To: design
From: engineering manager
Subject: robot lawn mower, kick-off

Maker clubs and school workshops keep small lawns and want a battery-driven robot lawn mower that they can open, mend and reprogram. We will build ten a year.

**What it must do**
- Cut a swath of at least 200 mm, with the height set without tools over at least 25 to 35 mm.
- Mow at 0.25 m/s or more, and climb 15 degrees.
- Run half an hour on a charge, from 12 V, at an average of no more than 100 W.
- Stay inside the signal wire that is buried round these lawns, turn away from obstacles, and back off from anything its front touches with less than 15 N.

**Limits**
- It passes between beds 500 mm apart and stores in a bay 700 mm long and 350 mm high.
- One person carries it: 14 kg at most.
- It works on dry days under supervision and is kept indoors. Expect dew and wet clippings from below.

**Safety**
- The blades stand still within 2 s when the stop control is used, when any end or side is lifted, or past 25 degrees of tilt. No software may be needed for this.
- Fingers and shoes are kept from the blades.

**Given**
- Battery: the sealed 12 V 7 Ah lead-acid block that we stock, 151 x 65 x 94 mm, with 6.3 mm tabs. It must come out without tools.
- Charger: 14.4 V, 2 A, barrel plug 5.5 x 2.5 mm.
- Pupils must reach the control electronics without tools.

**Cost and making**
Materials, bought parts and outside work should stay under 650 euros a mower. We are a two-person wood workshop. There is no money for moulds or press tools, and metalwork is bought by the piece, so keep it small and simple.

## Design

## What the lawn and the slope ask

I size the drive at the mass limit. 14 kg weighs 137 N. On 15 degrees that pulls back with 36 N, and rolling on grass at a tenth of the weight adds 13 N. The wheels must push 49 N.

A swath over 200 mm and beds 500 mm apart leave room for one cutter within the track of two wheels. The low cut forces a low deck. Its top is 60 mm above the lawn.

The blade stop must work without software, so lifting and tipping have to open real contacts in the cutter relay's coil circuit.

## Choosing the layout

| Question | Taken | Alternative | Why it loses |
|---|---|---|---|
| Steering | two driven rear wheels, two castors | steered front axle | a third actuator, and no turn on the spot |
| Body | 9 mm plywood | 2 mm steel sheet | 0.4 m² of panel weighs 6.3 kg against 2.4, which takes 11 kg to about 15 |
| Cutter | one disc, three swinging blades | rigid bar | a root takes the whole rotor's blow |
| Cutting height | cutter and shield slide together | raise the chassis | four supports to move instead of one slide |
| Wheel drive | worm gearmotor | spur or planetary gearmotor | can roll back on a slope, so it needs a brake |
| Lift sensing | dropping castors and a trailing feeler | acceleration sensor | needs software |

Aluminium sheet would match plywood for weight, but every joint would need a fold and a nut. Wood screws bite straight into the plywood, and we can rout it ourselves. This is the largest choice that the cost aim settles.

The deck is 587 x 394 mm. The wheels run in slots inside its outline, so they do not catch on the beds. A tower 210 x 250 x 198 mm holds battery and drives. Two gussets and a centre fin brace it.

## Getting 49 N to the ground

The wheels are 170 mm lawn mower wheels with 18 studs each, and the stud heads put the axle at 89 mm. Each needs 49 x 0.089 / 2 = 2.2 N m, against the gearmotor's rated 3. At 30 rpm the mower does 0.28 m/s.

A sealed 6001 bearing in the side wall carries the wheel's load and relieves the gearbox bush. Steel sleeves keep the motor screws' preload off the plywood. The key bears on the aluminium hub with 3 / 0.006 / (12 x 1.5) = 28 MPa, or 56 at the 6 N m current limit.

## A low deck over tall castors

A castor with a 65 mm wheel is 89 mm tall, but the deck's underside is at 51. Each castor therefore hangs in a steel bowl that rises through the deck to about 40 mm above it. It is screwed to a slider that drops 5 mm on four posts when the nose is lifted, and lets a switch go. The trailing wheel cocks the slider, so it runs in carbon-filled PTFE bushes.

The feeler covers tail, tower and sides. Its roller trails between the wheels and can fall 20 mm. It opens its switch after about 16, which is 2.5 degrees of tail lift over the 372 mm to the castors' contact.

## Blades and shield as one unit

The disc carries the blade tips at 110 mm radius, a circle of 220. The comb's 15 slots let grass in over 14 x 14 + 8 = 204 of it, and that is the swath. At 2,400 rpm a 3.6 g blade pulls on its pivot with 0.0036 x 0.094 x 251² = 21 N. A 77 W motor drives the disc directly.

Motor and shield ride on one cradle. A thumb screw moves it 1 mm a turn over 20 mm. The guard's skirt hangs from the deck on six lugs and ends 51 - 39 = 12 mm above the lawn at every cut. If it rose with the blades, it would stand 32 mm up at the highest, and a flat hand would fit under it. The shield moves inside it with 4 mm to spare all round.

The skirt's front is a comb with 8 mm slots, 30 mm long so that grass also reaches the highest cut. A tooth hit with 100 N at its tip sees 100 x 30 / (6 x 12² / 6) = 21 MPa from the front. From the side it sees 100 x 30 / (12 x 6² / 6) = 42 MPa, which is close to what PA12 bears. The slots' ends are drawn with sharp corners, which raise it, so they need a radius.

## A nose that feels a knock

The bumper floats on two bushes 220 mm apart, so a corner knock swings it about the far one. A single central guide could jam like a drawer. Two springs of 0.22 N/mm are compressed 18.5 mm at rest. The switches open after 1.5 mm, at 2 x 0.22 x 20 = 8.8 N plus friction. Both are held pressed at rest, so a broken wire also stops the mower. Two ultrasonic sensors see obstacles earlier, and a coil at the nose reads the buried wire.

## Ten a year: materials and processes

| Pieces | Material | Process and what it asks |
|---|---|---|
| Deck, walls, divider, gussets, fin, shelf, bumper lip, chock | plywood | routed from one face, inside corners 3.5 mm or more, holes from the other face and the edges in a jig, painted |
| Coil base | beech | routed, painted |
| Wheel hubs, hub caps, cutter hub | aluminium 6061-T6 | turned; wheel hubs broached |
| Bearing holders | aluminium 6061-T6 | milled, seat bored with the flange |
| Cradle, shield, disc, brackets, panel, hatch | aluminium 5052-H32 | laser-cut; bent where needed |
| Bowls | stainless 304, 0.8 mm | spun |
| Blades | stainless 420 | laser-cut, hardened, ground |
| Pivots; guide bushes; post bushes | phosphor bronze; brass; PTFE | turned |
| Guard, castor and height slides, hanger, feeler, liners | PA12 | powder-printed |
| Clips, strikers, spring buttons, spring and rail blocks, strap, hub sleeve | ASA | filament-printed |
| Band | ASA sheet | laser-cut, bent hot |
| Rails | PVC channel | sawn, drilled |
| Springs | stainless 304 | coiled |
| Control board; battery pad | FR4; foam | etched and soldered; laser-cut |

Motors, wheels, castors, bearings, switches, relays and sensors are bought.

## Power, stop circuit and leads

Mowing takes 4.3 A for the cutter, 2 x 1.2 A for the wheels and 0.5 A for coils and controller: 7.2 A, or 86 W. A cutter motor wound for 2,800 rpm instead of 2,400 would take 5 A at the same torque, 7.9 A in all. A 25 A fuse guards the battery.

Key switch and stop button feed both power relays' coils. The cutter relay's coil also runs through tilt, feeler and castor switches. Its rest contact brakes the motor through 0.1 ohm.

The control board lies open on the tower, with an Arduino Uno plugged on. Signal plugs have 4, 5, 6 or 8 poles, so a lead latches only where it belongs; only the two range sensors' leads, which share a pin-out, can be swapped. The nose leads run down beside the fin, and the cutter's cable hangs in a loop for the height travel.

## Putting it together and taking it apart

1. Stand the walls in the deck's mortises and screw them.
2. Lower in the gearmotors and bolt them on. Bring the wheels up into their slots.
3. Fit gussets, cutter unit, castors in their bowls, fin, shield, guard and feeler.
4. Fit bumper and rails, then strap, switch panel, shelf, board and leads.
5. Fit the disc last, then the battery.

Two thumb screws free the battery's hatch. Three screws free the disc.

## Check against the brief

| Target | Verdict |
|---|---|
| Swath 200 mm | met: 204 through the comb, of the 220 that the blades sweep |
| Height 25 to 35 mm, no tools | met: 20 to 40 |
| 0.25 m/s | met: 0.28 |
| 15 degrees | torque met, 2.2 of 3 N m, which leaves 2 x 3 / 0.089 - 49 = 18 N for the skirt's drag; the grip needed, about 0.55 and more with that drag, to be tested |
| 12 V, 100 W | met on the estimate: 86 W |
| Half an hour | not shown, as the estimate passes by only 2 minutes: 3.8 Ah usable at 7.2 A gives 32 minutes, where the 7.9 A of a 2,800 rpm motor would give 29. The limit is 3.8 / 0.5 = 7.6 A, and the skirt's drag may use up the 0.4 A between; the motor's current and its cut are to be checked on grass |
| Signal wire, obstacles | sensors fitted; to be tested |
| Front touch under 15 N | met on the estimate: it trips at 8.8 N, and the mower needs about 9.4 mm more to stop, where the springs push with 2 x 0.22 x 29.4 = 12.9 N, plus friction, for which 2.1 N is left; springs of 0.27 N/mm would reach 15.9 N. To be tested |
| 500 wide, 700 long, 350 high | met: 423 over the rail screws' heads, 603, about 300 over the leads |
| 14 kg | met on the estimate: 11 kg |
| Blades still in 2 s, no software | not shown yet: stop and lift are taken at about 1.5 s, which a sum of the rotor's inertia and the braking current must still bear out; tilt adds the switch's 0.2 s, for 1.7 s in all, where one damped to 0.5 s would leave no margin. To be tested, as the quicker switch may open on bumps |
| Tilt 25 degrees | met: opens at 20 |
| Fingers and shoes | flat hands and shoes met on the estimate: the skirt stays 12 mm up at every cut, and a flat hand is about 25 mm thick. Fingers still open: a child's may fit under the edge, which is 124 - 110 = 14 mm from the blades' tips, and reach them. The soles, which lie only at the sides, must go on round the rear, and the comb's teeth need feet under the tips. Then the gap, with a child-sized dummy hand, the long teeth and the skirt's drag are to be tested |
| Dew and clippings | sealed switches and bearings, paint, shield; to be tested |
| Battery and electronics without tools; charger | met: two thumb screws and push-on tabs free the battery, the board lies open, and the 5.5 x 2.5 socket bears 24 V and 5 A |
| 650 euros | not costed; plywood, wiper-type gearmotors and stock wheels serve it, the skirt's 0.3 kg of printed PA12 works against it. A priced parts list is needed before release |
| No moulds or press tools | met: nothing is moulded or pressed; spinning the bowls needs a former, whose making and price are to be settled with the spinner |

I accept these trade-offs, all but the one on the bumper's ends:
- The open board must not be rained on.
- At 40 mm the shield is 1 mm under the deck, so there is no higher cut.
- The skirt stays 12 mm up even at the highest cut, so it drags through the grass and meets every higher root.
- Clippings can rise through the 4 mm gap round the shield.
- The rigid deck lets one castor drop in a rut, so one alone does not open the stop circuit; the controller acts after a second. On flat ground a hand cannot lift one front corner alone: the deck tips about both wheels, which drops both castors, or about the far side, which drops the feeler.
- The bumper's ends sit only 3 mm inside their rails at rest. A full 1.8 degree swing about one bush draws the end beside it forward by 93 x sin 1.8° = 2.9 mm, almost out of its rail. This I don't accept: the rails must reach further forward.
- Only the front senses touch. In reverse, the motor current shows a blocked wheel.
- There are no wheel encoders, so the mower cannot follow planned lanes.

## What holds up the release

The guard's new soles, feet and slot radii, its test with the dummy hand, the longer rails, the priced parts list and the timed stops by button, lift and tilt come before the mower's release. Touch force and running time must be measured before delivery.

design.py (build123d, millimetres) builds the pieces and their assembly, and ends with product, the parts list, where each made piece names the folder of its shop programs. Its other words: bodies: what moves as one, the first standing still; joins: how the copies of a body hold; joints: a tree, each at 0 in the pose drawn; after: joints that move first; holds_by: the pair that keeps a setting, or hand, or load; loose: taken away before the rest moves; lifted: off the floor for this move; stops: copies that meet at the end of a range; couples: gears, screws, belts and cables; followers: pushed along until they touch; rolls: how it runs on the floor; springs: their two ends; cables: drawn only; order: each copy with the way it comes from, and how far; show: about six seconds of the product at work; along: threaded on before the wire is fixed; yearly: how many are made in a year; spec: the ratings, loads, sizes and flows of such a product; turn: leaves its place by turning; drives: what moves each axis; tools: tool points with their payload. Part 1 of 4:

FILE: design.py
"""Plywood robot lawn mower: two worm-driven wheels, two drop castors under steel bowls, one cutter disc, a floating bumper.

X runs forward from the wheel axle, Y to the mower's left, Z up from the lawn."""

import math
from collections import namedtuple
from math import asin, atan2, cos, degrees, hypot, radians, sin, sqrt, tan

from build123d import *


# Deck
PLY = 9
DECK_TOP = 60
DECK_UNDER = DECK_TOP - PLY
TAIL_X, NOSE_X, DECK_HALF = -136, 451, 197
TAIL_R, NOSE_R = 65, 125
SLOT_REAR, SLOT_FRONT, SLOT_IN, SLOT_OUT = -96, 100, 129, 184  # wheel slots
OPENING_R, OPENING_REAR = 107, 150  # over the cutter
NOTCH_REAR, NOTCH_W = 145, 78  # lets the cradle down
WINDOW_L, WINDOW_W, WINDOW_Y = 60, 40, 81  # room for the gearboxes
ROUTED_R = 3.5  # inside corners
TENON_L, SHORT_TENON_L, TENON_H, MORTISE_DEEP, MORTISE_W = 40, 20, 5, 5.5, 9.5
SIDE_TENON_X, GUSSET_TENON_X, FIN_TENON_X, CROSS_TENON_Y, GUSSET_SCREW_PITCH = 80, 180, 319, 60, 110

# Tower
TOWER_REAR, TOWER_FRONT, TOWER_HALF, TOWER_H = -64, 146, 125, 198
TOWER_TOP = DECK_TOP + TOWER_H
INNER_REAR, INNER_FRONT, INNER_HALF = TOWER_REAR + PLY, TOWER_FRONT - PLY, TOWER_HALF - PLY
DIVIDER_Y = 37  # its right face
DIVIDER_UNDER = 170  # the left gearmotor comes out beneath it
DIVIDER_MID, SIDE_MID, GUSSET_MID = DIVIDER_Y + PLY / 2, TOWER_HALF - PLY / 2, TOWER_HALF + PLY / 2
REAR_MID, FRONT_MID = TOWER_REAR + PLY / 2, TOWER_FRONT - PLY / 2
GUSSET_REAR, GUSSET_TIP, GUSSET_LAND = 101, 260, 2
FIN_TIP, FIN_TIP_H = 352, 47
FIN_ARCH = [(TOWER_FRONT, 124), (216, 124), (216, 70), (229, 67), (247, 33), (250, 0)]  # over the cutter motor: x, height
FIN_ARCH_R = 8
FIN_HOLE_X, FIN_HOLE_Z = (243, 290, 300), 125  # spare holes
SHELF_REAR, SHELF_EDGE, SHELF_TOP = -15, -21, 251
DOOR_HEADROOM, DOOR_TOOTH_W, FINGER_R, FINGER_Z = 18, 20, 10, 134  # the battery's doorway in the rear wall

# Wheels: bought lawn mower wheels. The three bolt holes and the studs' pilots are drilled by hand as they are fitted
AXLE_Z, WHEEL_IN, WHEEL_W, WHEEL_ANGLE = 89, 132, 38, 102
TYRE_R, TYRE_EDGE = 85, 3
TYRE_WALL = 4  # a semi-pneumatic tyre
GROOVE_W, GROOVE_DEEP, GROOVE_SLANT = 2.5, 1, 25
STUDS, STUD_Z, STUD_D, STUD_L, STUD_PILOT = 18, 29, 4.8, 25, 3.6
RIM_R, RIM_WALL, RIM_LIP_R, RIM_LIP_W = 70, 3.5, 72, 3
WEB_BACK, WEB_FACE, DISH_R, BOSS_R = 24, 35.5, 63, 22
WEB_T, WEB_BOSS_D = 2.5, 14  # cored out from behind
RECESSES, RECESS_IN, RECESS_OUT, RECESS_DEEP, RECESS_DRAFT, RECESS_RAMP, RECESS_CORNER = 6, 25, 57, 9, 3, 12, 3
RECESS_IN_W, RECESS_OUT_W = 15, 39
WHEEL_BOLT_R, WHEEL_BORE = 40, 20.2

# Wheel drive
SHAFT_D, JOURNAL_D, SHAFT_SHOULDER, SHAFT_L, SHAFT_TAPPED = 12, 15, 2, 24, 12  # lengths from the wall's inner face; the wheel slides off it within its slot
KEY_W, KEY_L, KEY_AT, KEY_SINK, KEYWAY_TO = 4, 12, 17.5, 2.5, 7.8  # DIN 6885 B 4 x 4 x 12: 28 MPa on the hub's flank at 3 N m, 56 at 6
MOTOR_BOLT_R, MOTOR_BOLT_ANGLES = 25.5, (90, 210, 330)
SLEEVE_D = 10  # sleeves through the wall take the bolts' preload off the plywood
GEAR_R, GEAR_FACE, GEAR_BACK, WORM_OFFSET, WORM_Z = 36, -18, -52, 38, -33
CAN_D, CAN_START, CAN_L = 60, 44, 80
BEARING_D, BEARING_W, BEARING_SEAT, BEARING_RACE = 28, 8, 28.01, 18.2  # 6001-2RS, floating in an H7 seat: the gearbox locates the shaft
SHIM_D, SHIM_T = 18, 1  # DIN 988, between inner ring and hub
HOLDER_D, HOLDER_SPIGOT, HOLDER_FLANGE, HOLDER_LIP, HOLDER_MOUTH, HOLDER_LOBE_R, HOLDER_WAIST_R = 32, 8, 3, 1.5, 24.5, 7, 19
HUB_BOSS_D, HUB_BOSS_L, HUB_FLANGE_D, HUB_FLANGE_T, HUB_SPIGOT_D, HUB_SPIGOT_L = 23, 21, 94, 8, 20, 2
HUB_START = SHAFT_SHOULDER + BEARING_W + SHIM_T
HUB_L = HUB_BOSS_L + HUB_FLANGE_T + HUB_SPIGOT_L
CAP_D, CAP_T, CAP_PILOT_D, CAP_PILOT_L = 19, 3, 11.8, 17  # the pilot keeps the key in
LEAD_IN, SLIP = 0.5, 0.02  # chamfer; play of a reamed hub on its shaft
CLOSE = {4: 4.2, 5: 5.2}  # bores close round a screw

# Castors and their bowls
CASTOR_X, CASTOR_Y, POST_PITCH = 345, 103, (56, 44)
CASTOR_D, CASTOR_W, CASTOR_H, CASTOR_TRAIL, CASTOR_PLATE, CASTOR_HOLES = 65, 22, 89, 20, (42, 58, 2), (30, 46)
# Each castor hangs on a slider, which bears on the bowl's floor, and drops on four posts with its switch, which is so let go, when the nose is lifted
SLIDER_T, SLIDER_BOSS_D, SLIDER_BOSS_L, SLIDER_NUT_Z, SLIDER_FACE, SLIDER_WEB = 10, 13, 10, 4, 32, 8
POST_D, POST_PLAY, DROP = 8, 0.4, 5
POST_L = SLIDER_T + SLIDER_BOSS_L + DROP
# The trailing wheel cocks the slider on its posts: PTFE bushes keep it from locking, and it bears only on a seat beside its switch, which so stays pressed
SLIDER_SEAT_X, SLIDER_RELIEF, SLIDER_LIP, SLIDER_MOUTH = 10, 1.5, 1, 8.8  # where the seat begins, and its height; the lip under each bush, and its bore
POST_BUSH_SEAT, POST_BUSH_TIGHT, POST_BUSH_BORE = 10.5, 0.05, POST_D + POST_PLAY
POST_BUSH_D, POST_BUSH_L = POST_BUSH_SEAT + POST_BUSH_TIGHT, SLIDER_T + SLIDER_BOSS_L - SLIDER_RELIEF - SLIDER_LIP
GROMMET_Z, GROMMET_HOLE, GROMMET_BORE, GROMMET_D, GROMMET_LIP, GROMMET_GROOVE = 80, 6, 3, 9, 1.5, 1.2
BOWL_T, BOWL_FLOOR_R, BOWL_MOUTH_R, BOWL_CORNER = 0.8, 55, 61.5, 14
BOWL_RIM_R, BOWL_RIM_BEND, BOWL_SCREW_R, BOWL_HOLE_R = 74, 2.8, 69.5, 64.5
BOWL_EDGE = 0.2  # chamfer on both edges of the rim, where a hand lifts the nose
BOWL_SCREW_ANGLES = (65, 115, 225, 315)  # clear of the guard
BOWL_Z = CASTOR_H + SLIDER_T
BOWL_DEEP = BOWL_Z - DECK_UNDER + BOWL_T
BOWL_CENTRE_D, BOWL_VENT_D, BOWL_VENT_PITCH = 4, 2.5, 14
BEAD_R, BEAD_H = 67, 2.5

# Feeler: a light roller trails on the lawn between the wheels. When the tail, the tower or either side is lifted it falls, and after 16 mm its finger
# opens a switch inside the tower, with 2 N where 0.7 are needed. Over a stone it folds up against the deck; in reverse a skid on each leg lifts it onto an edge
FEELER_X, FEELER_Y, FEELER_TRAIL, FEELER_DROP = 47.5, 11.5, 95, 20
FEELER_W, FEELER_T, FEELER_EYE_D, FEELER_WEB, FEELER_PLAY = 50, 6, 13, (20, 4), 0.5  # FEELER_W: between its legs
FEELER_FINGER, FEELER_SLOT, FEELER_PRESS_X = (24, 8), (20, 15), 13  # length and width of the finger and of its slot in the deck; where it presses, along the switch
ROLLER_D, ROLLER_EDGE, FEELER_BORE = 20, 3, POST_D + POST_PLAY
SKID_L, SKID_H, SKID_RAMP, SKID_R = 22, 13, 35, 1  # its tip behind the roller's axis and over the lawn; its slope; the tip's radius
FEELER_BLOCK_R, FEELER_FOOT, FEELER_FOOT_T, FEELER_SCREWS = 7.5, 32, 3, (14, 36)
FEELER_Z, FINGER_Y = DECK_UNDER - FEELER_BLOCK_R, FEELER_Y + (FEELER_W + FEELER_T) / 2
FEELER_L, FEELER_SLOPE = hypot(FEELER_TRAIL, FEELER_Z - ROLLER_D / 2), degrees(atan2(FEELER_Z - ROLLER_D / 2, FEELER_TRAIL))
FEELER_SWING = [round(degrees(asin((FEELER_Z - z) / FEELER_L)) - FEELER_SLOPE, 1) for z in (DECK_UNDER - ROLLER_D / 2, ROLLER_D / 2 - FEELER_DROP)]  # folded up, and fallen

# Cutter
CUTTER_X, CUTTER_MOTOR_D, CUTTER_MOTOR_L = 182, 63, 107
CRADLE_T, CRADLE_BEND, CRADLE_HALF, CRADLE_REACH, CRADLE_UNDER, CRADLE_H = 3, 3, 37, 62, 66, 102
CRADLE_FLOOR_W, CRADLE_STUD_Y, CRADLE_STUD_Z, CRADLE_STUD_L = 56, 14, (30, 84), 35
STEADY_X, STEADY_Z = 42, 96  # screws in the cheeks
CUTTER_FACE = CRADLE_UNDER + CRADLE_T
CUTTER_BOLT_R, CUTTER_PILOT_D, CUTTER_SHAFT_D, CUTTER_SHAFT_L, CUTTER_FLAT = 25, 25, 8, 27, 3.5
DISC_D, DISC_T = 190, 2
DISC_BOLT_R, PIVOT_R, CUTTER_ANGLE = 13.5, 85, 0
CARRIER_D, CARRIER_T, CARRIER_BOSS_D, CARRIER_H, CARRIER_SPIGOT_D, CARRIER_SPIGOT_L = 37, 6, 20, 20, 12, 1.5
SLINGER_D, SLINGER_T, SET_SCREW_Z = 28, 2, 12
BLADE_W, BLADE_T, BLADE_HEEL, BLADE_REACH, BLADE_HOLE, BLADE_BEVEL = 18, 1, 9, 25, 8.3, 20
PIVOT_D, PIVOT_L, PIVOT_FLANGE_D, PIVOT_FLANGE_T, CLINCH_HOLE = 8, 1.4, 13, 2.6, 5.4  # the screw's head is sunk in the flange
CUT_HIGH, CUT_LOW = 40, 20  # the blades above the lawn; drawn at the highest
DISC_Z, HEIGHT_TRAVEL = CUT_HIGH + PIVOT_L, CUT_HIGH - CUT_LOW

# Guard: a skirt that hangs from the deck and ends 12 mm above the lawn at every cut, so that no flat hand fits under it. The grey shield hangs under the cradle, closes the deck's opening
# and goes up and down inside the skirt with the blades. The skirt's edge is a ramp that lifts the nose over a root, and a tooth bears 100 N at 21 MPa from the front and 42 from the side.
# Its front is a comb that lets grass in and keeps fingers out, and at each side a sole reaches in under the blades' tips
STANDOFF_L, STANDOFF_STUD, STANDOFF_TAPPED, STANDOFF_FLATS = 16, 10, 8, 8  # M5; they also hold the motor
HUB_SLEEVE_BORE, HUB_SLEEVE_T, HUB_SLEEVE_PLAY, SHIELD_HOLE, SHIELD_R = 60, 2, 0.2, 40, 117
GUARD_R, GUARD_T, GUARD_H, GUARD_RAMP, GUARD_REAR = 121, 12, 39, 9, 124  # GUARD_REAR: a flat that clears the feeler
SOLE_T = 3
COMB_FROM, COMB_SLOTS, COMB_PITCH, COMB_SLOT_W, COMB_BACK = 45, 15, 14, 8, 9
SOLE_Y = ((COMB_SLOTS - 1) * COMB_PITCH + COMB_SLOT_W) / 2
GUARD_SCREW_R, GUARD_LUG_W, GUARD_LUG_T = 141, 10, 3
GUARD_SCREW_ANGLES = (8, 90, 135)  # clear of the deck's mortises and the bowls

# Cutting height: a thumb screw, 1 mm a turn, moves a slide that four springs press on to the front wall
SLIDE_T, SLIDE_MARGIN, SLIDE_BOSS_D, SLIDE_BOSS_L, SLIDE_PLAY = 5, 9, 9, 8, 0.4
SLIDE_TOP, SLIDE_NECK_W, SLIDE_LUG_W, SLIDE_LUG_H = 217, 32, 18, 12
INSERT_D, INSERT_L = 7, 10  # its nut, a heat-set insert
HEIGHT_X, HEIGHT_Y, HEIGHT_Z, HEIGHT_D, HEIGHT_PITCH, HEIGHT_L = 116, 8, 235, 6, 1, 50  # the thumb screw's shoulder and thread
HANGER_SIZE, HANGER_SHELF, HANGER_SCREWS = (7, 44, 29), 8, (34, 18)
COLLAR_PLAY = 0.3  # under the hanger
GIB_D, GIB_WIRE, GIB_COILS, GIB_FREE, GIB_L = 8.5, 1, 4, 13, 9  # 21 N each

# Bumper: it floats on two bushes side by side, so that a knock on either corner swings it about the far one. Its ends in the rails, 90 mm behind them, keep it level.
# It slides on nylon liners, so its play of 0.7 does not hang on the plywood. Sheet of 9.5, swollen by 6% and painted, is 10.2: that leaves 1.2 over the lip and 0.3 under the clips.
# At rest it holds both switches pressed, and lets them go after 1.5 mm. From the mowing speed of 0.28 m/s the mower needs 9.4 mm more to stop.
TRAVEL, YAW = 12, 1.8
BAND_NOSE, BAND_HALF, BAND_R, BAND_T, BAND_UNDER, BAND_H, BAND_END = 467, 203, 125, 2.5, 39, 33, 341
BAND_CENTRE = (BAND_NOSE - BAND_R, BAND_HALF - BAND_R)
BAND_IN_R, BAND_FACE = BAND_R - BAND_T, BAND_NOSE - BAND_T
LIP_END, LIP_REAR, LIP_CLEAR_R, LIP_EAR_R = 347, 395, 75, 15
GUIDE_X, GUIDE_Y, GUIDE_PLAY, GUIDE_RELIEF = 433, 110, 0.3, 2.5  # room beside a bush, inboard and outboard: only the far one takes a side load
BUSH_D, BUSH_L, BUSH_FLANGE_D, BUSH_FLANGE_T, BUSH_EDGE, GUIDE_WASHER_D, GUIDE_WASHER_T = 12, 11.4, 24, 1.5, 0.3, 15, 1
LINER_T, LINER_H, LINER_FLANGE_W, LINER_FLANGE_T, LINER_GLUE = 3, 10.7, 1, 1, 0.1
LINER_UNDER = DECK_UNDER - GUIDE_WASHER_T - BUSH_L  # the liners lie on the bushes' flanges
LIP_UNDER = LINER_UNDER + LINER_FLANGE_T
GUIDE_MID = GUIDE_Y + (GUIDE_RELIEF - GUIDE_PLAY) / 2
CLIP_UNDER = DECK_TOP + 1.5
END_CLIP, CORNER_CLIP = (24, 22, 82), (23, 9, 36)  # length, width, angle round the nose
BLOCK_X, BLOCK_Y, BLOCK_SIZE, BLOCK_SCREW_X, BLOCK_SCREW_PITCH, BLOCK_NUT_Z = 431, 67, (20, 32, 11), 6, 20, 6
SPRING_D, SPRING_WIRE, SPRING_COILS, SPRING_FREE, SPRING_SEAT = 7, 0.6, 20, 48, 3  # 4 N each at rest, 6.7 N fully in
BUTTON_D, BUTTON_T, BUTTON_PIN_D, BUTTON_PIN_L = 9, 1, 5, 8  # spring seat on the band
SPRING_Z = DECK_TOP + BLOCK_SIZE[2] / 2
SPRING_L = BAND_FACE - BUTTON_T - BLOCK_X - SPRING_SEAT
SWITCH_ANGLE, SWITCH_R = 20, 115  # about the centre of the deck's nose corner
SWITCH_SIZE, SWITCH_HOLES, SWITCH_TAIL = (27.8, 15.9, 10.3), [(-11.1, 5.15), (11.1, -5.15)], 2  # sealed V3 microswitch
LEVER_HINGE, LEVER_L, LEVER_FACE, LEVER_TILT, LEVER_HELD = (-11.5, 8.2), 26, 0.9, 6.9, 9.8  # held: its tip, from the middle of the switch
LEVER_LEFT = degrees(asin((LEVER_HELD - LEVER_HINGE[1] - LEVER_FACE) / LEVER_L))
LEVER_SWING = [round(LEVER_LEFT - LEVER_TILT, 1), round(LEVER_LEFT - 0.1, 1)]  # from where it is held: let go, and pressed home
STRIKER_W, STRIKER_Y, STRIKER_HOOK, STRIKER_FOOT, STRIKER_PILOT, STRIKER_ALONG = 6, 85, (8, 6), (2.5, 12), 2.4, 12  # hooks behind the lever
TRIP_L, TRIP_HEAD, TRIP_PROUD = 8, 2, 1  # the screw in the striker sets where the switch trips
RAIL_REAR, RAIL_FRONT, RAIL_H, RAIL_W, RAIL_T, RAIL_SPACER = 5, 344, 40, 17, 2, 10
RAIL_BLOCK_L, RAIL_BLOCK_JAW, RAIL_BLOCK_PLAY = 10, 5, 0.6
RAIL_SCREW_X, RAIL_GROOVE_Z, RAIL_GROOVE_W, RAIL_GROOVE_DEEP = (127, 323), 8, 2, 0.5
RAIL_FACE, RAIL_Z = DECK_HALF + RAIL_SPACER + RAIL_T, DECK_TOP - PLY / 2
COIL_BASE, COIL_X, COIL_Y, COIL_PEG_D, COIL_PEG_L = (18, 90, 9), 441, 30, 6, 5
LEAD_CLIP_AT, LEAD_CLIP_BORE, LEAD_CLIP_W, LEAD_CLIP_TAB = (388, 0), 4.4, 8, -8  # holds the nose's leads
TIE_AT, TIE_BORE = (66, 57, 268), 6.4  # round the left motor's leads

# Range sensors
BRACKET_X, BRACKET_Z, BRACKET_TILT = 149, 187, 6
SHEET_T, SHEET_BEND = 2, 2
BRACKET_W, BRACKET_FOOT, BRACKET_LEG, BRACKET_ANGLE, BRACKET_HOLE_X, BRACKET_PITCH = 48, 15, 47, 60, 5, 27
SENSOR_ALONG, SENSOR_SPACER = 34, 3
SENSOR_BOARD, SENSOR_HOLES, SENSOR_PITCH, SENSOR_CAN_D, SENSOR_CAN_H = (20, 45, 1.6), (16, 41), 26, 16, 12  # HC-SR04

# Control board: places on it count from its middle
BOARD_SIZE, BOARD_AT, BOARD_SPACER = (160, 100, 1.6), (65, -73), 10
BOARD_UNDER = SHELF_TOP + BOARD_SPACER
BOARD_TOP = BOARD_UNDER + BOARD_SIZE[2]
BOARD_HOLES = [(-72, -36), (-63, 45), (30, -38), (66, 43), (2, 2)]
BOARD_HOLE_D, BOARD_PIN_HOLE = 3.2, 2.7
BOARD_PINS = [(-33, -47), (76, -47), (76, 30)]
RELAY_SIZE, RELAY_X, RELAY_Y, RELAY_PITCH = (29, 12.7, 15.7), -44, -32, 17
FILM_SIZE, FILM_AT = (18, 9, 12), [(-13, -29), (-13, 21), (-13, 38)]
TERMINAL_AT, TERMINAL_POLES, TERMINAL_PITCH = (-71, -1), 6, 7.62
FUSE_AT = (-70, 35)
UNO_AT, UNO_SIZE, UNO_GAP, UNO_ROWS = (45, 3), (53.3, 68.6, 1.6), 11.2, 48.26  # Arduino Uno R3
SHIELD_L, SHIELD_Y = 60, -7
PUSH_AT, TRIMMER_AT = [(42, -38), (52, -38), (62, -38)], (75.5, 4)
# Shrouded headers, Molex SL 171971: each pin-out has a pole count of its own, so a lead latches only where it belongs. The two range sensors share theirs
SENSOR_POLES, RELAY_POLES, NOSE_POLES, LIFT_POLES = 4, 5, 6, 8
PLUG_PITCH, PLUG_W, PLUG_H, PLUG_END, PLUG_LATCH = 2.54, 5.1, 15, 2.5, (1.5, 7.6, 11)  # PLUG_END: beyond the last pole
PLUG_X, PLUG_Y = 13, (-37, -20, 21, 37, 0)  # nose, right sensor, relay coils, left sensor, lift and tilt switches
Plug = namedtuple("Plug", "centre poles")
PLUGS = [Plug((PLUG_X, y), poles) for y, poles in zip(PLUG_Y, (NOSE_POLES, SENSOR_POLES, RELAY_POLES, SENSOR_POLES, LIFT_POLES))]
NOSE_PLUG, RIGHT_PLUG, RELAY_PLUG, LEFT_PLUG, LIFT_PLUG = PLUGS

# Supply and stop circuit
BATTERY_SIZE, BATTERY_PLAY = (151, 65, 94), 0.7  # 12 V 7 Ah; it slides in through the rear wall, under the strap and up to a chock
PAD_SIZE, PAD_SQUEEZED = (25, 55, 6), 4
BATTERY_X = TOWER_REAR + PAD_SQUEEZED + BATTERY_SIZE[0] / 2
BATTERY_FRONT, BATTERY_TOP, DOOR_W = BATTERY_X + BATTERY_SIZE[0] / 2, DECK_TOP + BATTERY_SIZE[2], BATTERY_SIZE[1] + 2 * BATTERY_PLAY
CHOCK_L, CHOCK_HALF, CHOCK_LEAD_IN, CHOCK_SCREW_Y = 16, 46, 3, 24
HATCH_SIZE, HATCH_Z, HATCH_PITCH = (116, 118), 107, 96  # HATCH_Z: its screws and pad
HATCH_NUT_D, HATCH_NUT_L, HATCH_NUT_FLANGE_D, HATCH_NUT_FLANGE_T, HATCH_NUT_PILOT = 8, 6.8, 10, 1.2, 6  # M4 inserts, screwed in from inside
# The strap is plastic: a battery that is pushed in the wrong way round butts on it with its terminals, 70 mm short of home, and the hatch won't go on
STRAP_W, STRAP_T, STRAP_X, STRAP_Y, STRAP_FOOT, STRAP_EAR, STRAP_HOLE_IN = 25, 4, 24, -36, 21, 34, 7
STRAP_Z = BATTERY_TOP + BATTERY_PLAY + STRAP_T / 2
# The stop button stands 34 proud of the rear wall, free on all sides for a palm or a foot; the tail keeps it off what the mower backs into
STOP_Y, STOP_Z, STOP_HOLE, STOP_SEAT_D, STOP_SUNK = 83, 176, 22.3, 31, 5
# The other controls face up in the left bay, walled off from the wheels
PANEL_REAR, PANEL_FRONT, PANEL_TOP, PANEL_W, PANEL_FLANGE = -46, 117, 195, 69.8, 18
PANEL_Y, PANEL_SCREW_X, PANEL_SCREW_DOWN, PANEL_PILOT = (DIVIDER_Y + PLY + INNER_HALF) / 2, (-36, 94), 11, 2.4
KEY_X, BREAKER_X, SOCKET_X = 22, 72, 104
KEY_BARREL_D, KEY_FLATS, BREAKER_NECK = 19, 16, 12
PANEL_HOLES = {KEY_X: KEY_BARREL_D + 0.2, SOCKET_X: 12.2, BREAKER_X: BREAKER_NECK + 0.2}
MAIN_RELAY_AT, MAIN_RELAY_TAB, TILT_AT, RESISTOR_AT = (87, 205), 22, (70, 200), (-80, 120)
MAIN_FUSE_AT, CONTROL_FUSE_AT, BAR_AT, BAR_TABS, BAR_TAB_PITCH = (-18, 204), (26, 212), (30, 205), 4, 7
TILT_PITCH, RESISTOR_PITCH, FUSE_PITCH, BAR_PITCH = 32, 38, 30, 48

# On the front wall: y, z
CUTTER_RELAY_AT, JUNCTION_AT, JUNCTION_PITCH = (-82, 217), (-21, 224), 30
JUNCTION_SIZE, MOTOR_PLUG_SIZE, MOTOR_PLUG_IN = (18, 20, 21), (13, 8, 14), 7
CUTTER_RELAY_TAB = 20
GUSSET_BOLT = (124, 234)

UP, DOWN, FORE, AFT, LEFT, RIGHT = (0, 0, 1), (0, 0, -1), (1, 0, 0), (-1, 0, 0), (0, 1, 0), (0, -1, 0)
SIDES = (-1, 1)  # right, left
ON_BASE = (Align.CENTER, Align.CENTER, Align.MIN)
HANGING = (Align.CENTER, Align.CENTER, Align.MAX)


def at(point, z=UP, x=None):
    """A place with its z axis along z. A screw's place is the seat of its head, and z points out of the work."""
    return Location(Plane(point, x_dir=x or (LEFT if abs(z[0]) > 0.99 else FORE), z_dir=z))


def polar(radius, angle, centre=(0, 0)):
    return (centre[0] + radius * cos(radians(angle)), centre[1] + radius * sin(radians(angle)))


def grid(dx, dy):
    return [(i * dx / 2, j * dy / 2) for i in SIDES for j in SIDES]


def behind(places, grip):
    """Where the nuts of these bolts bear."""
    return [place * at((0, 0, -grip), DOWN) for place in places]


def raised(places, height):
    return [place * Pos(0, 0, height) for place in places]


# Where the panels stand
DECK = at((0, 0, DECK_UNDER))
SIDE_WALL = {-1: at((0, -INNER_HALF, DECK_TOP), RIGHT), 1: at((0, TOWER_HALF, DECK_TOP), RIGHT)}
GUSSET = {-1: at((0, -TOWER_HALF, DECK_TOP), RIGHT), 1: at((0, TOWER_HALF + PLY, DECK_TOP), RIGHT)}
REAR_WALL = at((TOWER_REAR, 0, DECK_TOP), FORE)
FRONT_WALL = at((INNER_FRONT, 0, DECK_TOP), FORE)
DIVIDER = at((0, DIVIDER_Y + PLY, DECK_TOP), RIGHT)
FIN = at((0, PLY / 2, DECK_TOP), RIGHT)
SHELF = at((0, 0, SHELF_TOP - PLY))

# Where the drives stand
MOTOR = {s: at((0, s * INNER_HALF, AXLE_Z), (0, s, 0), (-s, 0, 0)) for s in SIDES}
SHAFT = {s: MOTOR[s] * Rot(0, 0, WHEEL_ANGLE) for s in SIDES}
HOLDER = {s: MOTOR[s] * Pos(0, 0, PLY - HOLDER_SPIGOT) for s in SIDES}
HUB = {s: SHAFT[s] * Pos(0, 0, HUB_START) for s in SIDES}
WHEEL = {s: SHAFT[s] * Pos(0, 0, WHEEL_IN - INNER_HALF) for s in SIDES}
STUD_SEATS = [Rot(0, 0, 360 / STUDS * (k + 0.5)) * at((TYRE_R, 0, STUD_Z), FORE) for k in range(STUDS)]
WHEEL_BOLT_XY = [polar(WHEEL_BOLT_R, 120 * k) for k in range(3)]
MOTOR_BOLT_XY = [polar(MOTOR_BOLT_R, angle) for angle in MOTOR_BOLT_ANGLES]
BOWL = {s: at((CASTOR_X, s * CASTOR_Y, BOWL_Z), DOWN, (s, 0, 0)) for s in SIDES}  # grommets inboard
CASTOR = {s: at((CASTOR_X, s * CASTOR_Y, CASTOR_H)) for s in SIDES}
LIFT_SEAT = at((SLIDER_FACE, 0, SLIDER_T - LEVER_HELD), FORE)
SLIDER = {s: at(CASTOR[s].position, UP, (s, 0, 0)) for s in SIDES}  # the switches' leads point inboard
LIFT_SWITCH = {s: SLIDER[s] * LIFT_SEAT for s in SIDES}
POST_BUSHES = [CASTOR[s] * Pos(x, s * y, SLIDER_LIP - SLIDER_BOSS_L) for s in SIDES for x, y in grid(*POST_PITCH)]
BOWL_SCREW_XY = [polar(BOWL_SCREW_R, angle) for angle in BOWL_SCREW_ANGLES]
FEELER = at((FEELER_X, FEELER_Y, FEELER_Z), RIGHT)
FEELER_BLOCK = at(FEELER.position)
ROLLER = FEELER * Pos(-FEELER_TRAIL, ROLLER_D / 2 - FEELER_Z)
FEELER_STOP_X = FEELER_X - FEELER_FINGER[1] / 2  # fallen, the finger stands upright against the end of its slot
FEELER_SWITCH = at((FEELER_STOP_X - LEVER_HELD, FINGER_Y - FEELER_T / 2 + FEELER_PRESS_X, DECK_TOP), UP, RIGHT)
CRADLE = at((TOWER_FRONT, 0, CRADLE_UNDER))
CUTTER_MOTOR = at((CUTTER_X, 0, CUTTER_FACE))
DISC = at((CUTTER_X, 0, DISC_Z)) * Rot(0, 0, CUTTER_ANGLE)
CARRIER = DISC * Pos(0, 0, DISC_T)
CUTTER_BOLT_XY = [polar(CUTTER_BOLT_R, 45 + 90 * k) for k in range(4)]
DISC_BOLT_XY = [polar(DISC_BOLT_R, 60 + 120 * k) for k in range(3)]
PIVOTS = [DISC * Rot(0, 0, 120 * k) * Pos(PIVOT_R, 0, 0) for k in range(3)]
SET_SCREW_WAYS = (FORE, LEFT)
STANDOFFS = [CUTTER_MOTOR * Pos(x, y, -CRADLE_T) * Rot(180, 0, 0) * Rot(0, 0, degrees(atan2(-y, x))) for x, y in CUTTER_BOLT_XY]
SHIELD = at((CUTTER_X, 0, CRADLE_UNDER - STANDOFF_L - SHEET_T))  # its underside
GUARD = at((CUTTER_X, 0, DECK_UNDER))
GUARD_SCREW_XY = [polar(GUARD_SCREW_R, s * angle) for angle in GUARD_SCREW_ANGLES for s in SIDES]
SLIDE = at((INNER_FRONT, 0, CRADLE_UNDER))
HEIGHT_SCREW = at((HEIGHT_X, HEIGHT_Y, HEIGHT_Z))
HEIGHT_NUT = at((HEIGHT_X, HEIGHT_Y, SLIDE_TOP))
HANGER = at((INNER_FRONT, HEIGHT_Y, HEIGHT_Z - HANGER_SHELF))

# Where bumper and sensors stand
NOSE_CENTRE = (NOSE_X - NOSE_R, DECK_HALF - NOSE_R)
SWITCH_XY = polar(SWITCH_R, SWITCH_ANGLE, NOSE_CENTRE)
SWITCH = {s: at((SWITCH_XY[0], s * SWITCH_XY[1], DECK_TOP + (s > 0) * SWITCH_SIZE[2]), (0, 0, -s), (sin(radians(SWITCH_ANGLE)), -s * cos(radians(SWITCH_ANGLE)), 0)) for s in SIDES}
LEVER_PIN = at((*LEVER_HINGE, SWITCH_SIZE[2] / 2), DOWN)
HELD = LEVER_PIN * Rot(0, 0, LEVER_TILT - LEVER_LEFT) * LEVER_PIN.inverse()
STRIKER = {s: SWITCH[s] * Pos(STRIKER_ALONG, LEVER_HELD + TRIP_HEAD + TRIP_PROUD, SWITCH_SIZE[2] / 2) for s in SIDES}
GUIDES = [(GUIDE_X, s * GUIDE_Y) for s in SIDES]
GUIDE_SLOTS = [(GUIDE_X + TRAVEL / 2, s * GUIDE_MID) for s in SIDES]
TRIP_SCREWS = [STRIKER[s] * at((0, -TRIP_PROUD, 0), RIGHT) for s in SIDES]
BLOCK = {s: at((BLOCK_X, s * BLOCK_Y, DECK_TOP)) for s in SIDES}
BLOCK_SCREW_XY = [(BLOCK_SCREW_X, s * BLOCK_SCREW_PITCH / 2) for s in SIDES]
BRACKET = {s: Pos(BRACKET_X, s * TOWER_HALF, BRACKET_Z) * Rot(0, -BRACKET_TILT, 0) * at((0, 0, 0), (0, 0, -s)) for s in SIDES}
SENSOR_SEAT = Pos(BRACKET_FOOT, SHEET_T / 2, 0) * Rot(0, 0, BRACKET_ANGLE) * at((SENSOR_ALONG, -SHEET_T / 2, 0), RIGHT)
SENSOR = {s: BRACKET[s] * SENSOR_SEAT * Pos(0, 0, SENSOR_SPACER) for s in SIDES}
BOARD = at((*BOARD_AT, BOARD_UNDER))
ON_BOARD = BOARD * Pos(0, 0, BOARD_SIZE[2])
RELAY_AT = [(RELAY_X, RELAY_Y + k * RELAY_PITCH) for k in range(5)]
PANEL = at((0, PANEL_Y, PANEL_TOP))
ON_PANEL = {x: PANEL * Pos(x, 0) for x in PANEL_HOLES}
STOP = at((TOWER_REAR + STOP_SUNK, STOP_Y, STOP_Z), AFT, UP)
HATCH = at((TOWER_REAR, 0, HATCH_Z), AFT, RIGHT)
CHOCK = at((BATTERY_FRONT, 0, DECK_TOP))
MAIN_RELAY = at((MAIN_RELAY_AT[0], -INNER_HALF, MAIN_RELAY_AT[1] - MAIN_RELAY_TAB), LEFT, AFT)
MINUS_BAR = at((BAR_AT[0], -INNER_HALF, BAR_AT[1]), LEFT)
TILT_SWITCH, MAIN_FUSE, CONTROL_FUSE = [at((x, DIVIDER_Y, z), RIGHT) for x, z in (TILT_AT, MAIN_FUSE_AT, CONTROL_FUSE_AT)]
LEAD_CLIP = at((*LEAD_CLIP_AT, DECK_TOP))


def clip_places(clip):
    return [Pos(BAND_CENTRE[0], s * BAND_CENTRE[1], CLIP_UNDER) * Rot(0, 0, s * clip[2]) * Pos(BAND_IN_R, 0, 0) for s in SIDES]


# Screws into the plywood
LUG_T = 2  # lugs of the electric parts
FLOOR_SCREWS = {
    "side": {s: [at((x, s * SIDE_MID, DECK_UNDER), DOWN) for x in (-46, 38, 122)] for s in SIDES},
    "rear": [at((REAR_MID, s * 92, DECK_UNDER), DOWN) for s in SIDES],
    "front": [at((FRONT_MID, s * 92, DECK_UNDER), DOWN) for s in SIDES],
    "fin": [at((FIN_TIP - 10, 0, DECK_UNDER), DOWN)],
}
REAR_SCREWS = {s: [at((REAR_MID, s * TOWER_HALF, z), (0, s, 0)) for z in (170, 238)] for s in SIDES}
FRONT_SCREWS = {s: [at((FRONT_MID, s * TOWER_HALF, z), (0, s, 0)) for z in (90, 155, 220)] for s in SIDES}
DIVIDER_SCREWS = {x: [at((x, DIVIDER_MID, z), way) for z in (184, 242)] for x, way in ((TOWER_REAR, AFT), (TOWER_FRONT, FORE))}
FIN_SCREWS = [at((INNER_FRONT, 0, z), AFT) for z in (194, 230)]
SHELF_SIDE_SCREWS = [at((x, -TOWER_HALF, SHELF_TOP - PLY / 2), RIGHT) for x in (4, 85)]
SHELF_END_SCREWS = [at((TOWER_FRONT, y, SHELF_TOP - PLY / 2), FORE) for y in (-100, -37)]
DECK_SCREWS = [*FLOOR_SCREWS["side"][-1], *FLOOR_SCREWS["side"][1], *FLOOR_SCREWS["rear"], *FLOOR_SCREWS["front"]]
WALL_SCREWS = [*REAR_SCREWS[-1], *FRONT_SCREWS[-1], *REAR_SCREWS[1], *FRONT_SCREWS[1], *DIVIDER_SCREWS[TOWER_REAR], *DIVIDER_SCREWS[TOWER_FRONT]]
GUSSET_SCREWS = {s: [at((GUSSET_TENON_X + k * GUSSET_SCREW_PITCH / 2, s * GUSSET_MID, DECK_UNDER), DOWN) for k in SIDES] for s in SIDES}
FEELER_FIXINGS = [FEELER_BLOCK * at((x - (FEELER_FOOT + FEELER_BLOCK_R) / 2, y, FEELER_BLOCK_R - FEELER_FOOT_T), DOWN) for x, y in grid(*FEELER_SCREWS)]
FEELER_SWITCH_SCREWS = [FEELER_SWITCH * Pos(x, y, SWITCH_SIZE[2]) for x, y in SWITCH_HOLES]
HANGER_FIXINGS = [HANGER * at((-HANGER_SIZE[0], y, HANGER_SIZE[2] / 2 + z), AFT) for y, z in grid(*HANGER_SCREWS)]
CHOCK_SCREWS = [CHOCK * Pos(CHOCK_L / 2, s * CHOCK_SCREW_Y, PLY) for s in SIDES]
COIL_SCREW = at((COIL_X, 0, DECK_TOP + COIL_BASE[2]))
STRAP_SCREW = at((STRAP_X, DIVIDER_Y - STRAP_T, STRAP_Z + STRAP_EAR - STRAP_HOLE_IN), RIGHT)
BOWL_SCREWS = [BOWL[s] * Pos(x, y, BOWL_DEEP) for s in SIDES for x, y in BOWL_SCREW_XY]
RAIL_SCREWS = [at((x, s * RAIL_FACE, RAIL_Z), (0, s, 0)) for s in SIDES for x in RAIL_SCREW_X]
SWITCH_SCREWS = [at((p.X, p.Y, DECK_TOP + SWITCH_SIZE[2])) for s in SIDES for hole in SWITCH_HOLES for p in [(SWITCH[s] * Pos(*hole)).position]]
BOARD_SCREWS = [ON_BOARD * Pos(x, y) for x, y in BOARD_HOLES]
PIN_L, PIN_PROUD = 35, 21
BOARD_NAILS = [ON_BOARD * Pos(x, y, PIN_PROUD) for x, y in BOARD_PINS]
PANEL_FIXINGS = {s: [at((x, y, PANEL_TOP - PANEL_SCREW_DOWN), (0, s, 0)) for x in PANEL_SCREW_X] for s, y in zip(SIDES, (DIVIDER_Y, TOWER_HALF))}
DIVIDER_LUG_SCREWS = [part * Pos(s * pitch / 2, 0, LUG_T) for part, pitch in ((TILT_SWITCH, TILT_PITCH), (MAIN_FUSE, FUSE_PITCH), (CONTROL_FUSE, FUSE_PITCH)) for s in SIDES]
BAR_SCREWS = [MINUS_BAR * Pos(s * BAR_PITCH / 2, 0, LUG_T) for s in SIDES]
LEAD_CLIP_SCREW = LEAD_CLIP * Pos(0, LEAD_CLIP_TAB, LUG_T)
LUG_SCREWS = [at((TOWER_FRONT + LUG_T, y, z), FORE) for y, z in [
    (CUTTER_RELAY_AT[0], CUTTER_RELAY_AT[1] - CUTTER_RELAY_TAB),
    *[(JUNCTION_AT[0], JUNCTION_AT[1] + s * JUNCTION_PITCH / 2) for s in SIDES],
    *[(RESISTOR_AT[0] + s * RESISTOR_PITCH / 2, RESISTOR_AT[1]) for s in SIDES]]]

# Bolts: those in metal threads that have no lock nut go in with threadlocker
WASHER_T = {5: 1, 6: 1.6}  # ISO 7089
HUB_SCREWS = {s: HUB[s] * Pos(0, 0, HUB_L + CAP_T) for s in SIDES}
MOTOR_BOLTS = {s: [MOTOR[s] * Pos(x, y, PLY + HOLDER_FLANGE) for x, y in MOTOR_BOLT_XY] for s in SIDES}
WHEEL_BOLTS = {s: [WHEEL[s] * Pos(x, y, WEB_FACE) for x, y in WHEEL_BOLT_XY] for s in SIDES}
GUSSET_BOLTS = {s: at((GUSSET_BOLT[0], s * (TOWER_HALF + PLY), GUSSET_BOLT[1]), (0, s, 0)) for s in SIDES}
BRACKET_BOLTS = {s: [BRACKET[s] * at((BRACKET_HOLE_X, -PLY, k * BRACKET_PITCH / 2), RIGHT) for k in SIDES] for s in SIDES}
SENSOR_SCREWS = [SENSOR[s] * Pos(x, y, SENSOR_BOARD[2]) for s in SIDES for x, y in grid(*SENSOR_HOLES)]
RELAY_BOLT = at((MAIN_RELAY_AT[0], -TOWER_HALF, MAIN_RELAY_AT[1]), RIGHT)
POST_BOLTS = {s: [CASTOR[s] * at((x, s * y, SLIDER_T - POST_L - WASHER_T[5]), DOWN) for x, y in grid(*POST_PITCH)] for s in SIDES}  # the last is the long one
CASTOR_SCREWS = [CASTOR[s] * at((x, y, -CASTOR_PLATE[2]), DOWN) for s in SIDES for x, y in grid(*CASTOR_HOLES)]
LIFT_SCREWS = {s: [LIFT_SWITCH[s] * Pos(x, y, SWITCH_SIZE[2]) for x, y in SWITCH_HOLES] for s in SIDES}
POST_GRIP = WASHER_T[5] + POST_L + BOWL_T
CRADLE_STUDS = [CRADLE * at((CRADLE_T, s * CRADLE_STUD_Y, z), AFT) for z in CRADLE_STUD_Z for s in SIDES]
GIB_SEATS = raised(CRADLE_STUDS, CRADLE_T + PLY + SLIDE_T)
COLLAR = HEIGHT_SCREW * at((0, 0, -HANGER_SHELF - COLLAR_PLAY), DOWN)
SHIELD_SCREWS = raised(STANDOFFS, STANDOFF_L + SHEET_T)
GUARD_SCREWS = [GUARD * at((x, y, -GUARD_LUG_T), DOWN) for x, y in GUARD_SCREW_XY]
FEELER_BOLTS = raised([FEELER, ROLLER], FEELER_W / 2 + FEELER_T)
STEADY_L = 10
STEADY_TIP = sqrt((CUTTER_MOTOR_D / 2) ** 2 - (TOWER_FRONT + STEADY_X - CUTTER_X - 1.1) ** 2)
STEADY_SCREWS = [CRADLE * at((STEADY_X, s * (STEADY_TIP + STEADY_L), STEADY_Z), (0, s, 0)) for s in SIDES]
STEADY_NUTS = [CRADLE * at((STEADY_X, s * CRADLE_HALF, STEADY_Z), (0, s, 0)) for s in SIDES]
SET_SCREW_L = 6
SET_SCREWS = [CARRIER * at(Vector(way) * (CUTTER_FLAT + SET_SCREW_L) + Vector(0, 0, SET_SCREW_Z), way) for way in SET_SCREW_WAYS]
DISC_SCREWS = [DISC * at((x, y, 0), DOWN) for x, y in DISC_BOLT_XY]
PIVOT_SCREWS = [pivot * at((0, 0, -PIVOT_L - PIVOT_FLANGE_T), DOWN) for pivot in PIVOTS]
GUIDE_BOLTS = [at((x, y, DECK_TOP)) for x, y in GUIDES]
BLOCK_BOLTS = [BLOCK[s] * at((x, y, -PLY), DOWN) for s in SIDES for x, y in BLOCK_SCREW_XY]
BUSHES = [at((x, y, LINER_UNDER - BUSH_FLANGE_T)) for x, y in GUIDES]
STRAP_BOLT = at((STRAP_X, STRAP_Y - STRAP_FOOT + STRAP_HOLE_IN, DECK_TOP + STRAP_T))
HATCH_SCREWS = [HATCH * Pos(s * HATCH_PITCH / 2, 0, SHEET_T) for s in SIDES]

# A drilled hole: its mouth (z points out of the work), diameter, depth (0: through) and countersink
Bore = namedtuple("Bore", "mouth d depth sink")
PILOT_D, WOOD_CLEAR, WOOD_SINK = 2.1, 3.4, 6
CLEAR = {3: 3.4, 4: 4.5, 5: 5.5, 6: 6.6}
SINK = {3: 6.72, 4: 8.96, 5: 11.2}  # ISO 10642


def bores(panel, places, d, depth=0, sink=0, below=0):
    """Holes in a panel for fasteners whose heads stand so far above its face."""
    return [Bore(panel.inverse() * place * Pos(0, 0, -below), d, depth, sink) for place in places]


def sunk(panel, places):
    return bores(panel, places, WOOD_CLEAR, sink=WOOD_SINK)


def edge_pilots(panel, places, below=PLY):
    return bores(panel, places, PILOT_D, 18, below=below)


def face_pilots(panel, places, below):
    return bores(panel, places, PILOT_D, 7, below=below)


def nail_pilots(panel, places):
    return bores(panel, places, 1.4, 11, below=PIN_PROUD + BOARD_TOP - TOWER_TOP)


def side_wall_bores(s):
    wall = SIDE_WALL[s]
    if s < 0:
        own = sunk(wall, SHELF_SIDE_SCREWS) + bores(wall, [RELAY_BOLT], CLEAR[4], sink=SINK[4]) + face_pilots(wall, BAR_SCREWS, LUG_T) + nail_pilots(wall, BOARD_NAILS[:2])
    else:
        own = bores(wall, PANEL_FIXINGS[s], WOOD_CLEAR)
    return (own + sunk(wall, REAR_SCREWS[s] + FRONT_SCREWS[s]) + edge_pilots(wall, FLOOR_SCREWS["side"][s])
            + bores(wall, MOTOR_BOLTS[s], SLEEVE_D + 0.2, below=HOLDER_FLANGE) + bores(wall, [GUSSET_BOLTS[s]], CLEAR[4], below=PLY))


def gusset_bores(s):
    return (bores(GUSSET[s], [GUSSET_BOLTS[s]], CLEAR[4], sink=SINK[4]) + bores(GUSSET[s], BRACKET_BOLTS[s], CLEAR[3], sink=SINK[3])
            + edge_pilots(GUSSET[s], GUSSET_SCREWS[s]))

DECK_BORES = (sunk(DECK, DECK_SCREWS + FLOOR_SCREWS["fin"] + GUSSET_SCREWS[-1] + GUSSET_SCREWS[1])
              + face_pilots(DECK, BOWL_SCREWS, BOWL_T) + face_pilots(DECK, SWITCH_SCREWS + FEELER_SWITCH_SCREWS, SWITCH_SIZE[2]) + bores(DECK, BLOCK_BOLTS, CLEAR[3], sink=SINK[3])
              + edge_pilots(DECK, RAIL_SCREWS, RAIL_T + RAIL_SPACER) + bores(DECK, [STRAP_BOLT], CLEAR[4], below=STRAP_T)
              + face_pilots(DECK, FEELER_FIXINGS, FEELER_FOOT_T) + face_pilots(DECK, GUARD_SCREWS, GUARD_LUG_T) + face_pilots(DECK, [LEAD_CLIP_SCREW], LUG_T)
              + bores(DECK, CHOCK_SCREWS + [COIL_SCREW], PILOT_D, below=PLY) + bores(DECK, GUIDE_BOLTS, CLEAR[5], sink=SINK[5]))
REAR_WALL_BORES = (sunk(REAR_WALL, DIVIDER_SCREWS[TOWER_REAR]) + edge_pilots(REAR_WALL, REAR_SCREWS[-1] + REAR_SCREWS[1] + FLOOR_SCREWS["rear"])
                   + bores(REAR_WALL, HATCH_SCREWS, HATCH_NUT_PILOT, below=SHEET_T))
FRONT_WALL_BORES = (sunk(FRONT_WALL, DIVIDER_SCREWS[TOWER_FRONT] + FIN_SCREWS + SHELF_END_SCREWS) + face_pilots(FRONT_WALL, LUG_SCREWS, LUG_T)
                    + edge_pilots(FRONT_WALL, FRONT_SCREWS[-1] + FRONT_SCREWS[1] + FLOOR_SCREWS["front"]) + nail_pilots(FRONT_WALL, BOARD_NAILS[2:])
                    + face_pilots(FRONT_WALL, HANGER_FIXINGS, HANGER_SIZE[0]))
DIVIDER_BORES = (edge_pilots(DIVIDER, DIVIDER_SCREWS[TOWER_REAR] + DIVIDER_SCREWS[TOWER_FRONT])
                 + face_pilots(DIVIDER, DIVIDER_LUG_SCREWS, LUG_T) + bores(DIVIDER, [STRAP_SCREW], PILOT_D, below=STRAP_T) + bores(DIVIDER, PANEL_FIXINGS[-1], WOOD_CLEAR))
FIN_BORES = edge_pilots(FIN, FIN_SCREWS + FLOOR_SCREWS["fin"]) + bores(FIN, [at((x, -PLY / 2, FIN_HOLE_Z), RIGHT) for x in FIN_HOLE_X], WOOD_CLEAR)
SHELF_BORES = edge_pilots(SHELF, SHELF_SIDE_SCREWS + SHELF_END_SCREWS) + bores(SHELF, BOARD_SCREWS, CLEAR[3], below=BOARD_TOP - SHELF_TOP)
HUB_TAPPED = [Bore(Pos(x, y, HUB_BOSS_L + HUB_FLANGE_T), 5, 0, 0) for x, y in WHEEL_BOLT_XY]  # M5
CHOCK_BORES = sunk(CHOCK, CHOCK_SCREWS)
TYRE_BORES = [Bore(seat, STUD_PILOT, 0, 0) for seat in STUD_SEATS]
COIL_BASE_BORES = [Bore(Pos(0, 0, COIL_BASE[2]), WOOD_CLEAR, 0, WOOD_SINK), Bore(Pos(0, COIL_Y, COIL_BASE[2]), COIL_PEG_D + 0.1, COIL_PEG_L + 1, 0)]


def drill(holes, through=PLY):
    """Cuts these holes into the part that is being built."""
    for hole in holes:
        with Locations(hole.mouth):
            Cylinder(hole.d / 2, hole.depth or through, align=HANGING, mode=Mode.SUBTRACT)
            if hole.sink:
                Cone(hole.d / 2, hole.sink / 2, (hole.sink - hole.d) / 2, align=HANGING, mode=Mode.SUBTRACT)


def wall_outline(corners, tenon_x, tenon_l=TENON_L):
    """A panel that stands on y = 0, with a stub tenon below it."""
    with BuildSketch() as outline:
        Polygon(*corners, align=None)
        with Locations((tenon_x, 0)):
            Rectangle(tenon_l, 2 * TENON_H)
        fillet([v for v in outline.vertices() if abs(v.Y) < 0.01 and abs(abs(v.X - tenon_x) - tenon_l / 2) < 0.01], ROUTED_R)
    return outline.sketch


def upright(x0, x1):
    return [(x0, 0), (x1, 0), (x1, TOWER_H), (x0, TOWER_H)]


def half_section(points):
    """The half section of a round piece, as (radius, z)."""
    with BuildSketch(Plane.XZ) as section:
        Polygon(*points, align=None)
    return section.sketch


def bent_strip(points, thick=SHEET_T):
    """The edge of a strip that is bent along this middle line."""
    with BuildSketch() as edge:
        with BuildLine():
            FilletPolyline(*points, radius=SHEET_BEND + thick / 2)
        trace(line_width=thick)
    return edge.sketch


# ---------------------------------------------------------------- plywood body

def make_deck():
    with BuildPart() as deck:
        with BuildSketch() as plan:
            Polygon((TAIL_X, -DECK_HALF), (NOSE_X, -DECK_HALF), (NOSE_X, DECK_HALF), (TAIL_X, DECK_HALF), align=None)
            fillet(plan.vertices().group_by(Axis.X)[-1], NOSE_R)
            fillet(plan.vertices().group_by(Axis.X)[0], TAIL_R)
            with Locations([((SLOT_REAR + SLOT_FRONT) / 2, s * (SLOT_IN + SLOT_OUT) / 2) for s in SIDES]):
                RectangleRounded(SLOT_FRONT - SLOT_REAR, SLOT_OUT - SLOT_IN, ROUTED_R, mode=Mode.SUBTRACT)
            with Locations([(0, s * WINDOW_Y) for s in SIDES]):
                RectangleRounded(WINDOW_L, WINDOW_W, ROUTED_R, mode=Mode.SUBTRACT)
            with Locations([(CASTOR_X, s * CASTOR_Y) for s in SIDES]):
                Circle(BOWL_HOLE_R, mode=Mode.SUBTRACT)
            with Locations((FEELER_STOP_X, FINGER_Y)):  # for the feeler's finger
                RectangleRounded(*FEELER_SLOT, ROUTED_R, align=(Align.MIN, Align.CENTER), mode=Mode.SUBTRACT)
        extrude(amount=PLY)
        with BuildSketch() as opening:
            with Locations((CUTTER_X, 0)):
                Circle(OPENING_R)
            split(bisect_by=Plane.YZ.offset(OPENING_REAR))
            with Locations((NOTCH_REAR, 0)):
                Rectangle(OPENING_R, NOTCH_W, align=(Align.MIN, Align.CENTER))
            fillet(opening.vertices().filter_by_position(Axis.X, OPENING_REAR - 1, OPENING_REAR + 1).filter_by(lambda v: abs(v.Y) > NOTCH_W), ROUTED_R)
            fillet(opening.vertices().group_by(Axis.X)[0], ROUTED_R)
        extrude(amount=PLY, mode=Mode.SUBTRACT)
        with BuildSketch(Plane.XY.offset(PLY)):  # mortises
            with Locations([(SIDE_TENON_X, s * SIDE_MID) for s in SIDES] + [(GUSSET_TENON_X, s * GUSSET_MID) for s in SIDES]):
                SlotCenterToCenter(TENON_L + 2 * ROUTED_R, MORTISE_W)
            with Locations([(x, CROSS_TENON_Y) for x in (REAR_MID, FRONT_MID)]):
                SlotCenterToCenter(SHORT_TENON_L + 2 * ROUTED_R, MORTISE_W, rotation=90)
            with Locations((FIN_TENON_X, 0)):
                SlotCenterToCenter(SHORT_TENON_L + 2 * ROUTED_R, MORTISE_W)
        extrude(amount=-MORTISE_DEEP, mode=Mode.SUBTRACT)
        drill(DECK_BORES)
    return deck.part


def side_wall(s):
    with BuildPart() as wall:
        extrude(wall_outline(upright(TOWER_REAR, TOWER_FRONT), SIDE_TENON_X), PLY, dir=UP)
        with Locations((0, AXLE_Z - DECK_TOP)):  # seat of the bearing holder
            Hole(HOLDER_D / 2 + 0.2)
        drill(side_wall_bores(s))
    return wall.part


def make_right_wall():
    return side_wall(-1)


def make_left_wall():
    return side_wall(1)


def make_rear_wall():
    high = BATTERY_SIZE[2] + DOOR_HEADROOM
    with BuildPart() as wall:
        extrude(wall_outline(upright(-INNER_HALF, INNER_HALF), CROSS_TENON_Y, SHORT_TENON_L), PLY, dir=UP)
        with BuildSketch():  # the battery's doorway, with room for its tabs and for two fingers; the tooth holds it down
            RectangleRounded(DOOR_W, 2 * high, ROUTED_R)
            with Locations([(s * DOOR_W / 2, FINGER_Z - DECK_TOP) for s in SIDES]):
                Circle(FINGER_R)
            with Locations((0, BATTERY_SIZE[2] + BATTERY_PLAY)):
                Rectangle(DOOR_TOOTH_W, DOOR_HEADROOM, align=(Align.CENTER, Align.MIN), mode=Mode.SUBTRACT)
        extrude(amount=PLY, mode=Mode.SUBTRACT)
        fillet([e for e in wall.edges().filter_by(Axis.Z) if abs(e.center().Y - high) < 0.01 and abs(e.center().X) < DOOR_TOOTH_W], ROUTED_R)
        with Locations(at((STOP_Y, STOP_Z - DECK_TOP, 0), DOWN)):  # seat of the stop button
            CounterBoreHole(STOP_HOLE / 2, STOP_SEAT_D / 2, STOP_SUNK)
        drill(REAR_WALL_BORES)
    return wall.part


def make_front_wall():
    with BuildPart() as wall:
        extrude(wall_outline(upright(-INNER_HALF, INNER_HALF), CROSS_TENON_Y, SHORT_TENON_L), PLY, dir=UP)
        with BuildSketch():  # slots that guide the height slide's bosses; their ends are its stops
            with Locations([(s * CRADLE_STUD_Y, CRADLE_UNDER + z - DECK_TOP - HEIGHT_TRAVEL / 2) for s in SIDES for z in CRADLE_STUD_Z]):
                SlotOverall(HEIGHT_TRAVEL + SLIDE_BOSS_D, SLIDE_BOSS_D + SLIDE_PLAY, rotation=90)
        extrude(amount=PLY, mode=Mode.SUBTRACT)
        drill(FRONT_WALL_BORES)
    return wall.part


def make_divider():
    with BuildPart() as divider:
        with Locations((INNER_REAR, DIVIDER_UNDER - DECK_TOP)):
            Box(INNER_FRONT - INNER_REAR, TOWER_TOP - DIVIDER_UNDER, PLY, align=Align.MIN)
        drill(DIVIDER_BORES)
    return divider.part


def gusset(s):
    with BuildPart() as plate:
        extrude(wall_outline([(GUSSET_REAR, 0), (GUSSET_TIP, 0), (GUSSET_TIP, GUSSET_LAND), (TOWER_FRONT, TOWER_H), (GUSSET_REAR, TOWER_H)], GUSSET_TENON_X), PLY, dir=UP)
        drill(gusset_bores(s))
    return plate.part


def make_right_gusset():
    return gusset(-1)


def make_left_gusset():
    return gusset(1)


def make_fin():
    with BuildPart() as fin:
        extrude(wall_outline([*FIN_ARCH, (FIN_TIP, 0), (FIN_TIP, FIN_TIP_H), (TOWER_FRONT, TOWER_H)], FIN_TENON_X, SHORT_TENON_L), PLY, dir=UP)
        fillet([e for e in fin.edges().filter_by(Axis.Z) if (round(e.center().X), round(e.center().Y)) in (FIN_ARCH[1], *FIN_ARCH[3:5])], FIN_ARCH_R)
        drill(FIN_BORES)
    return fin.part
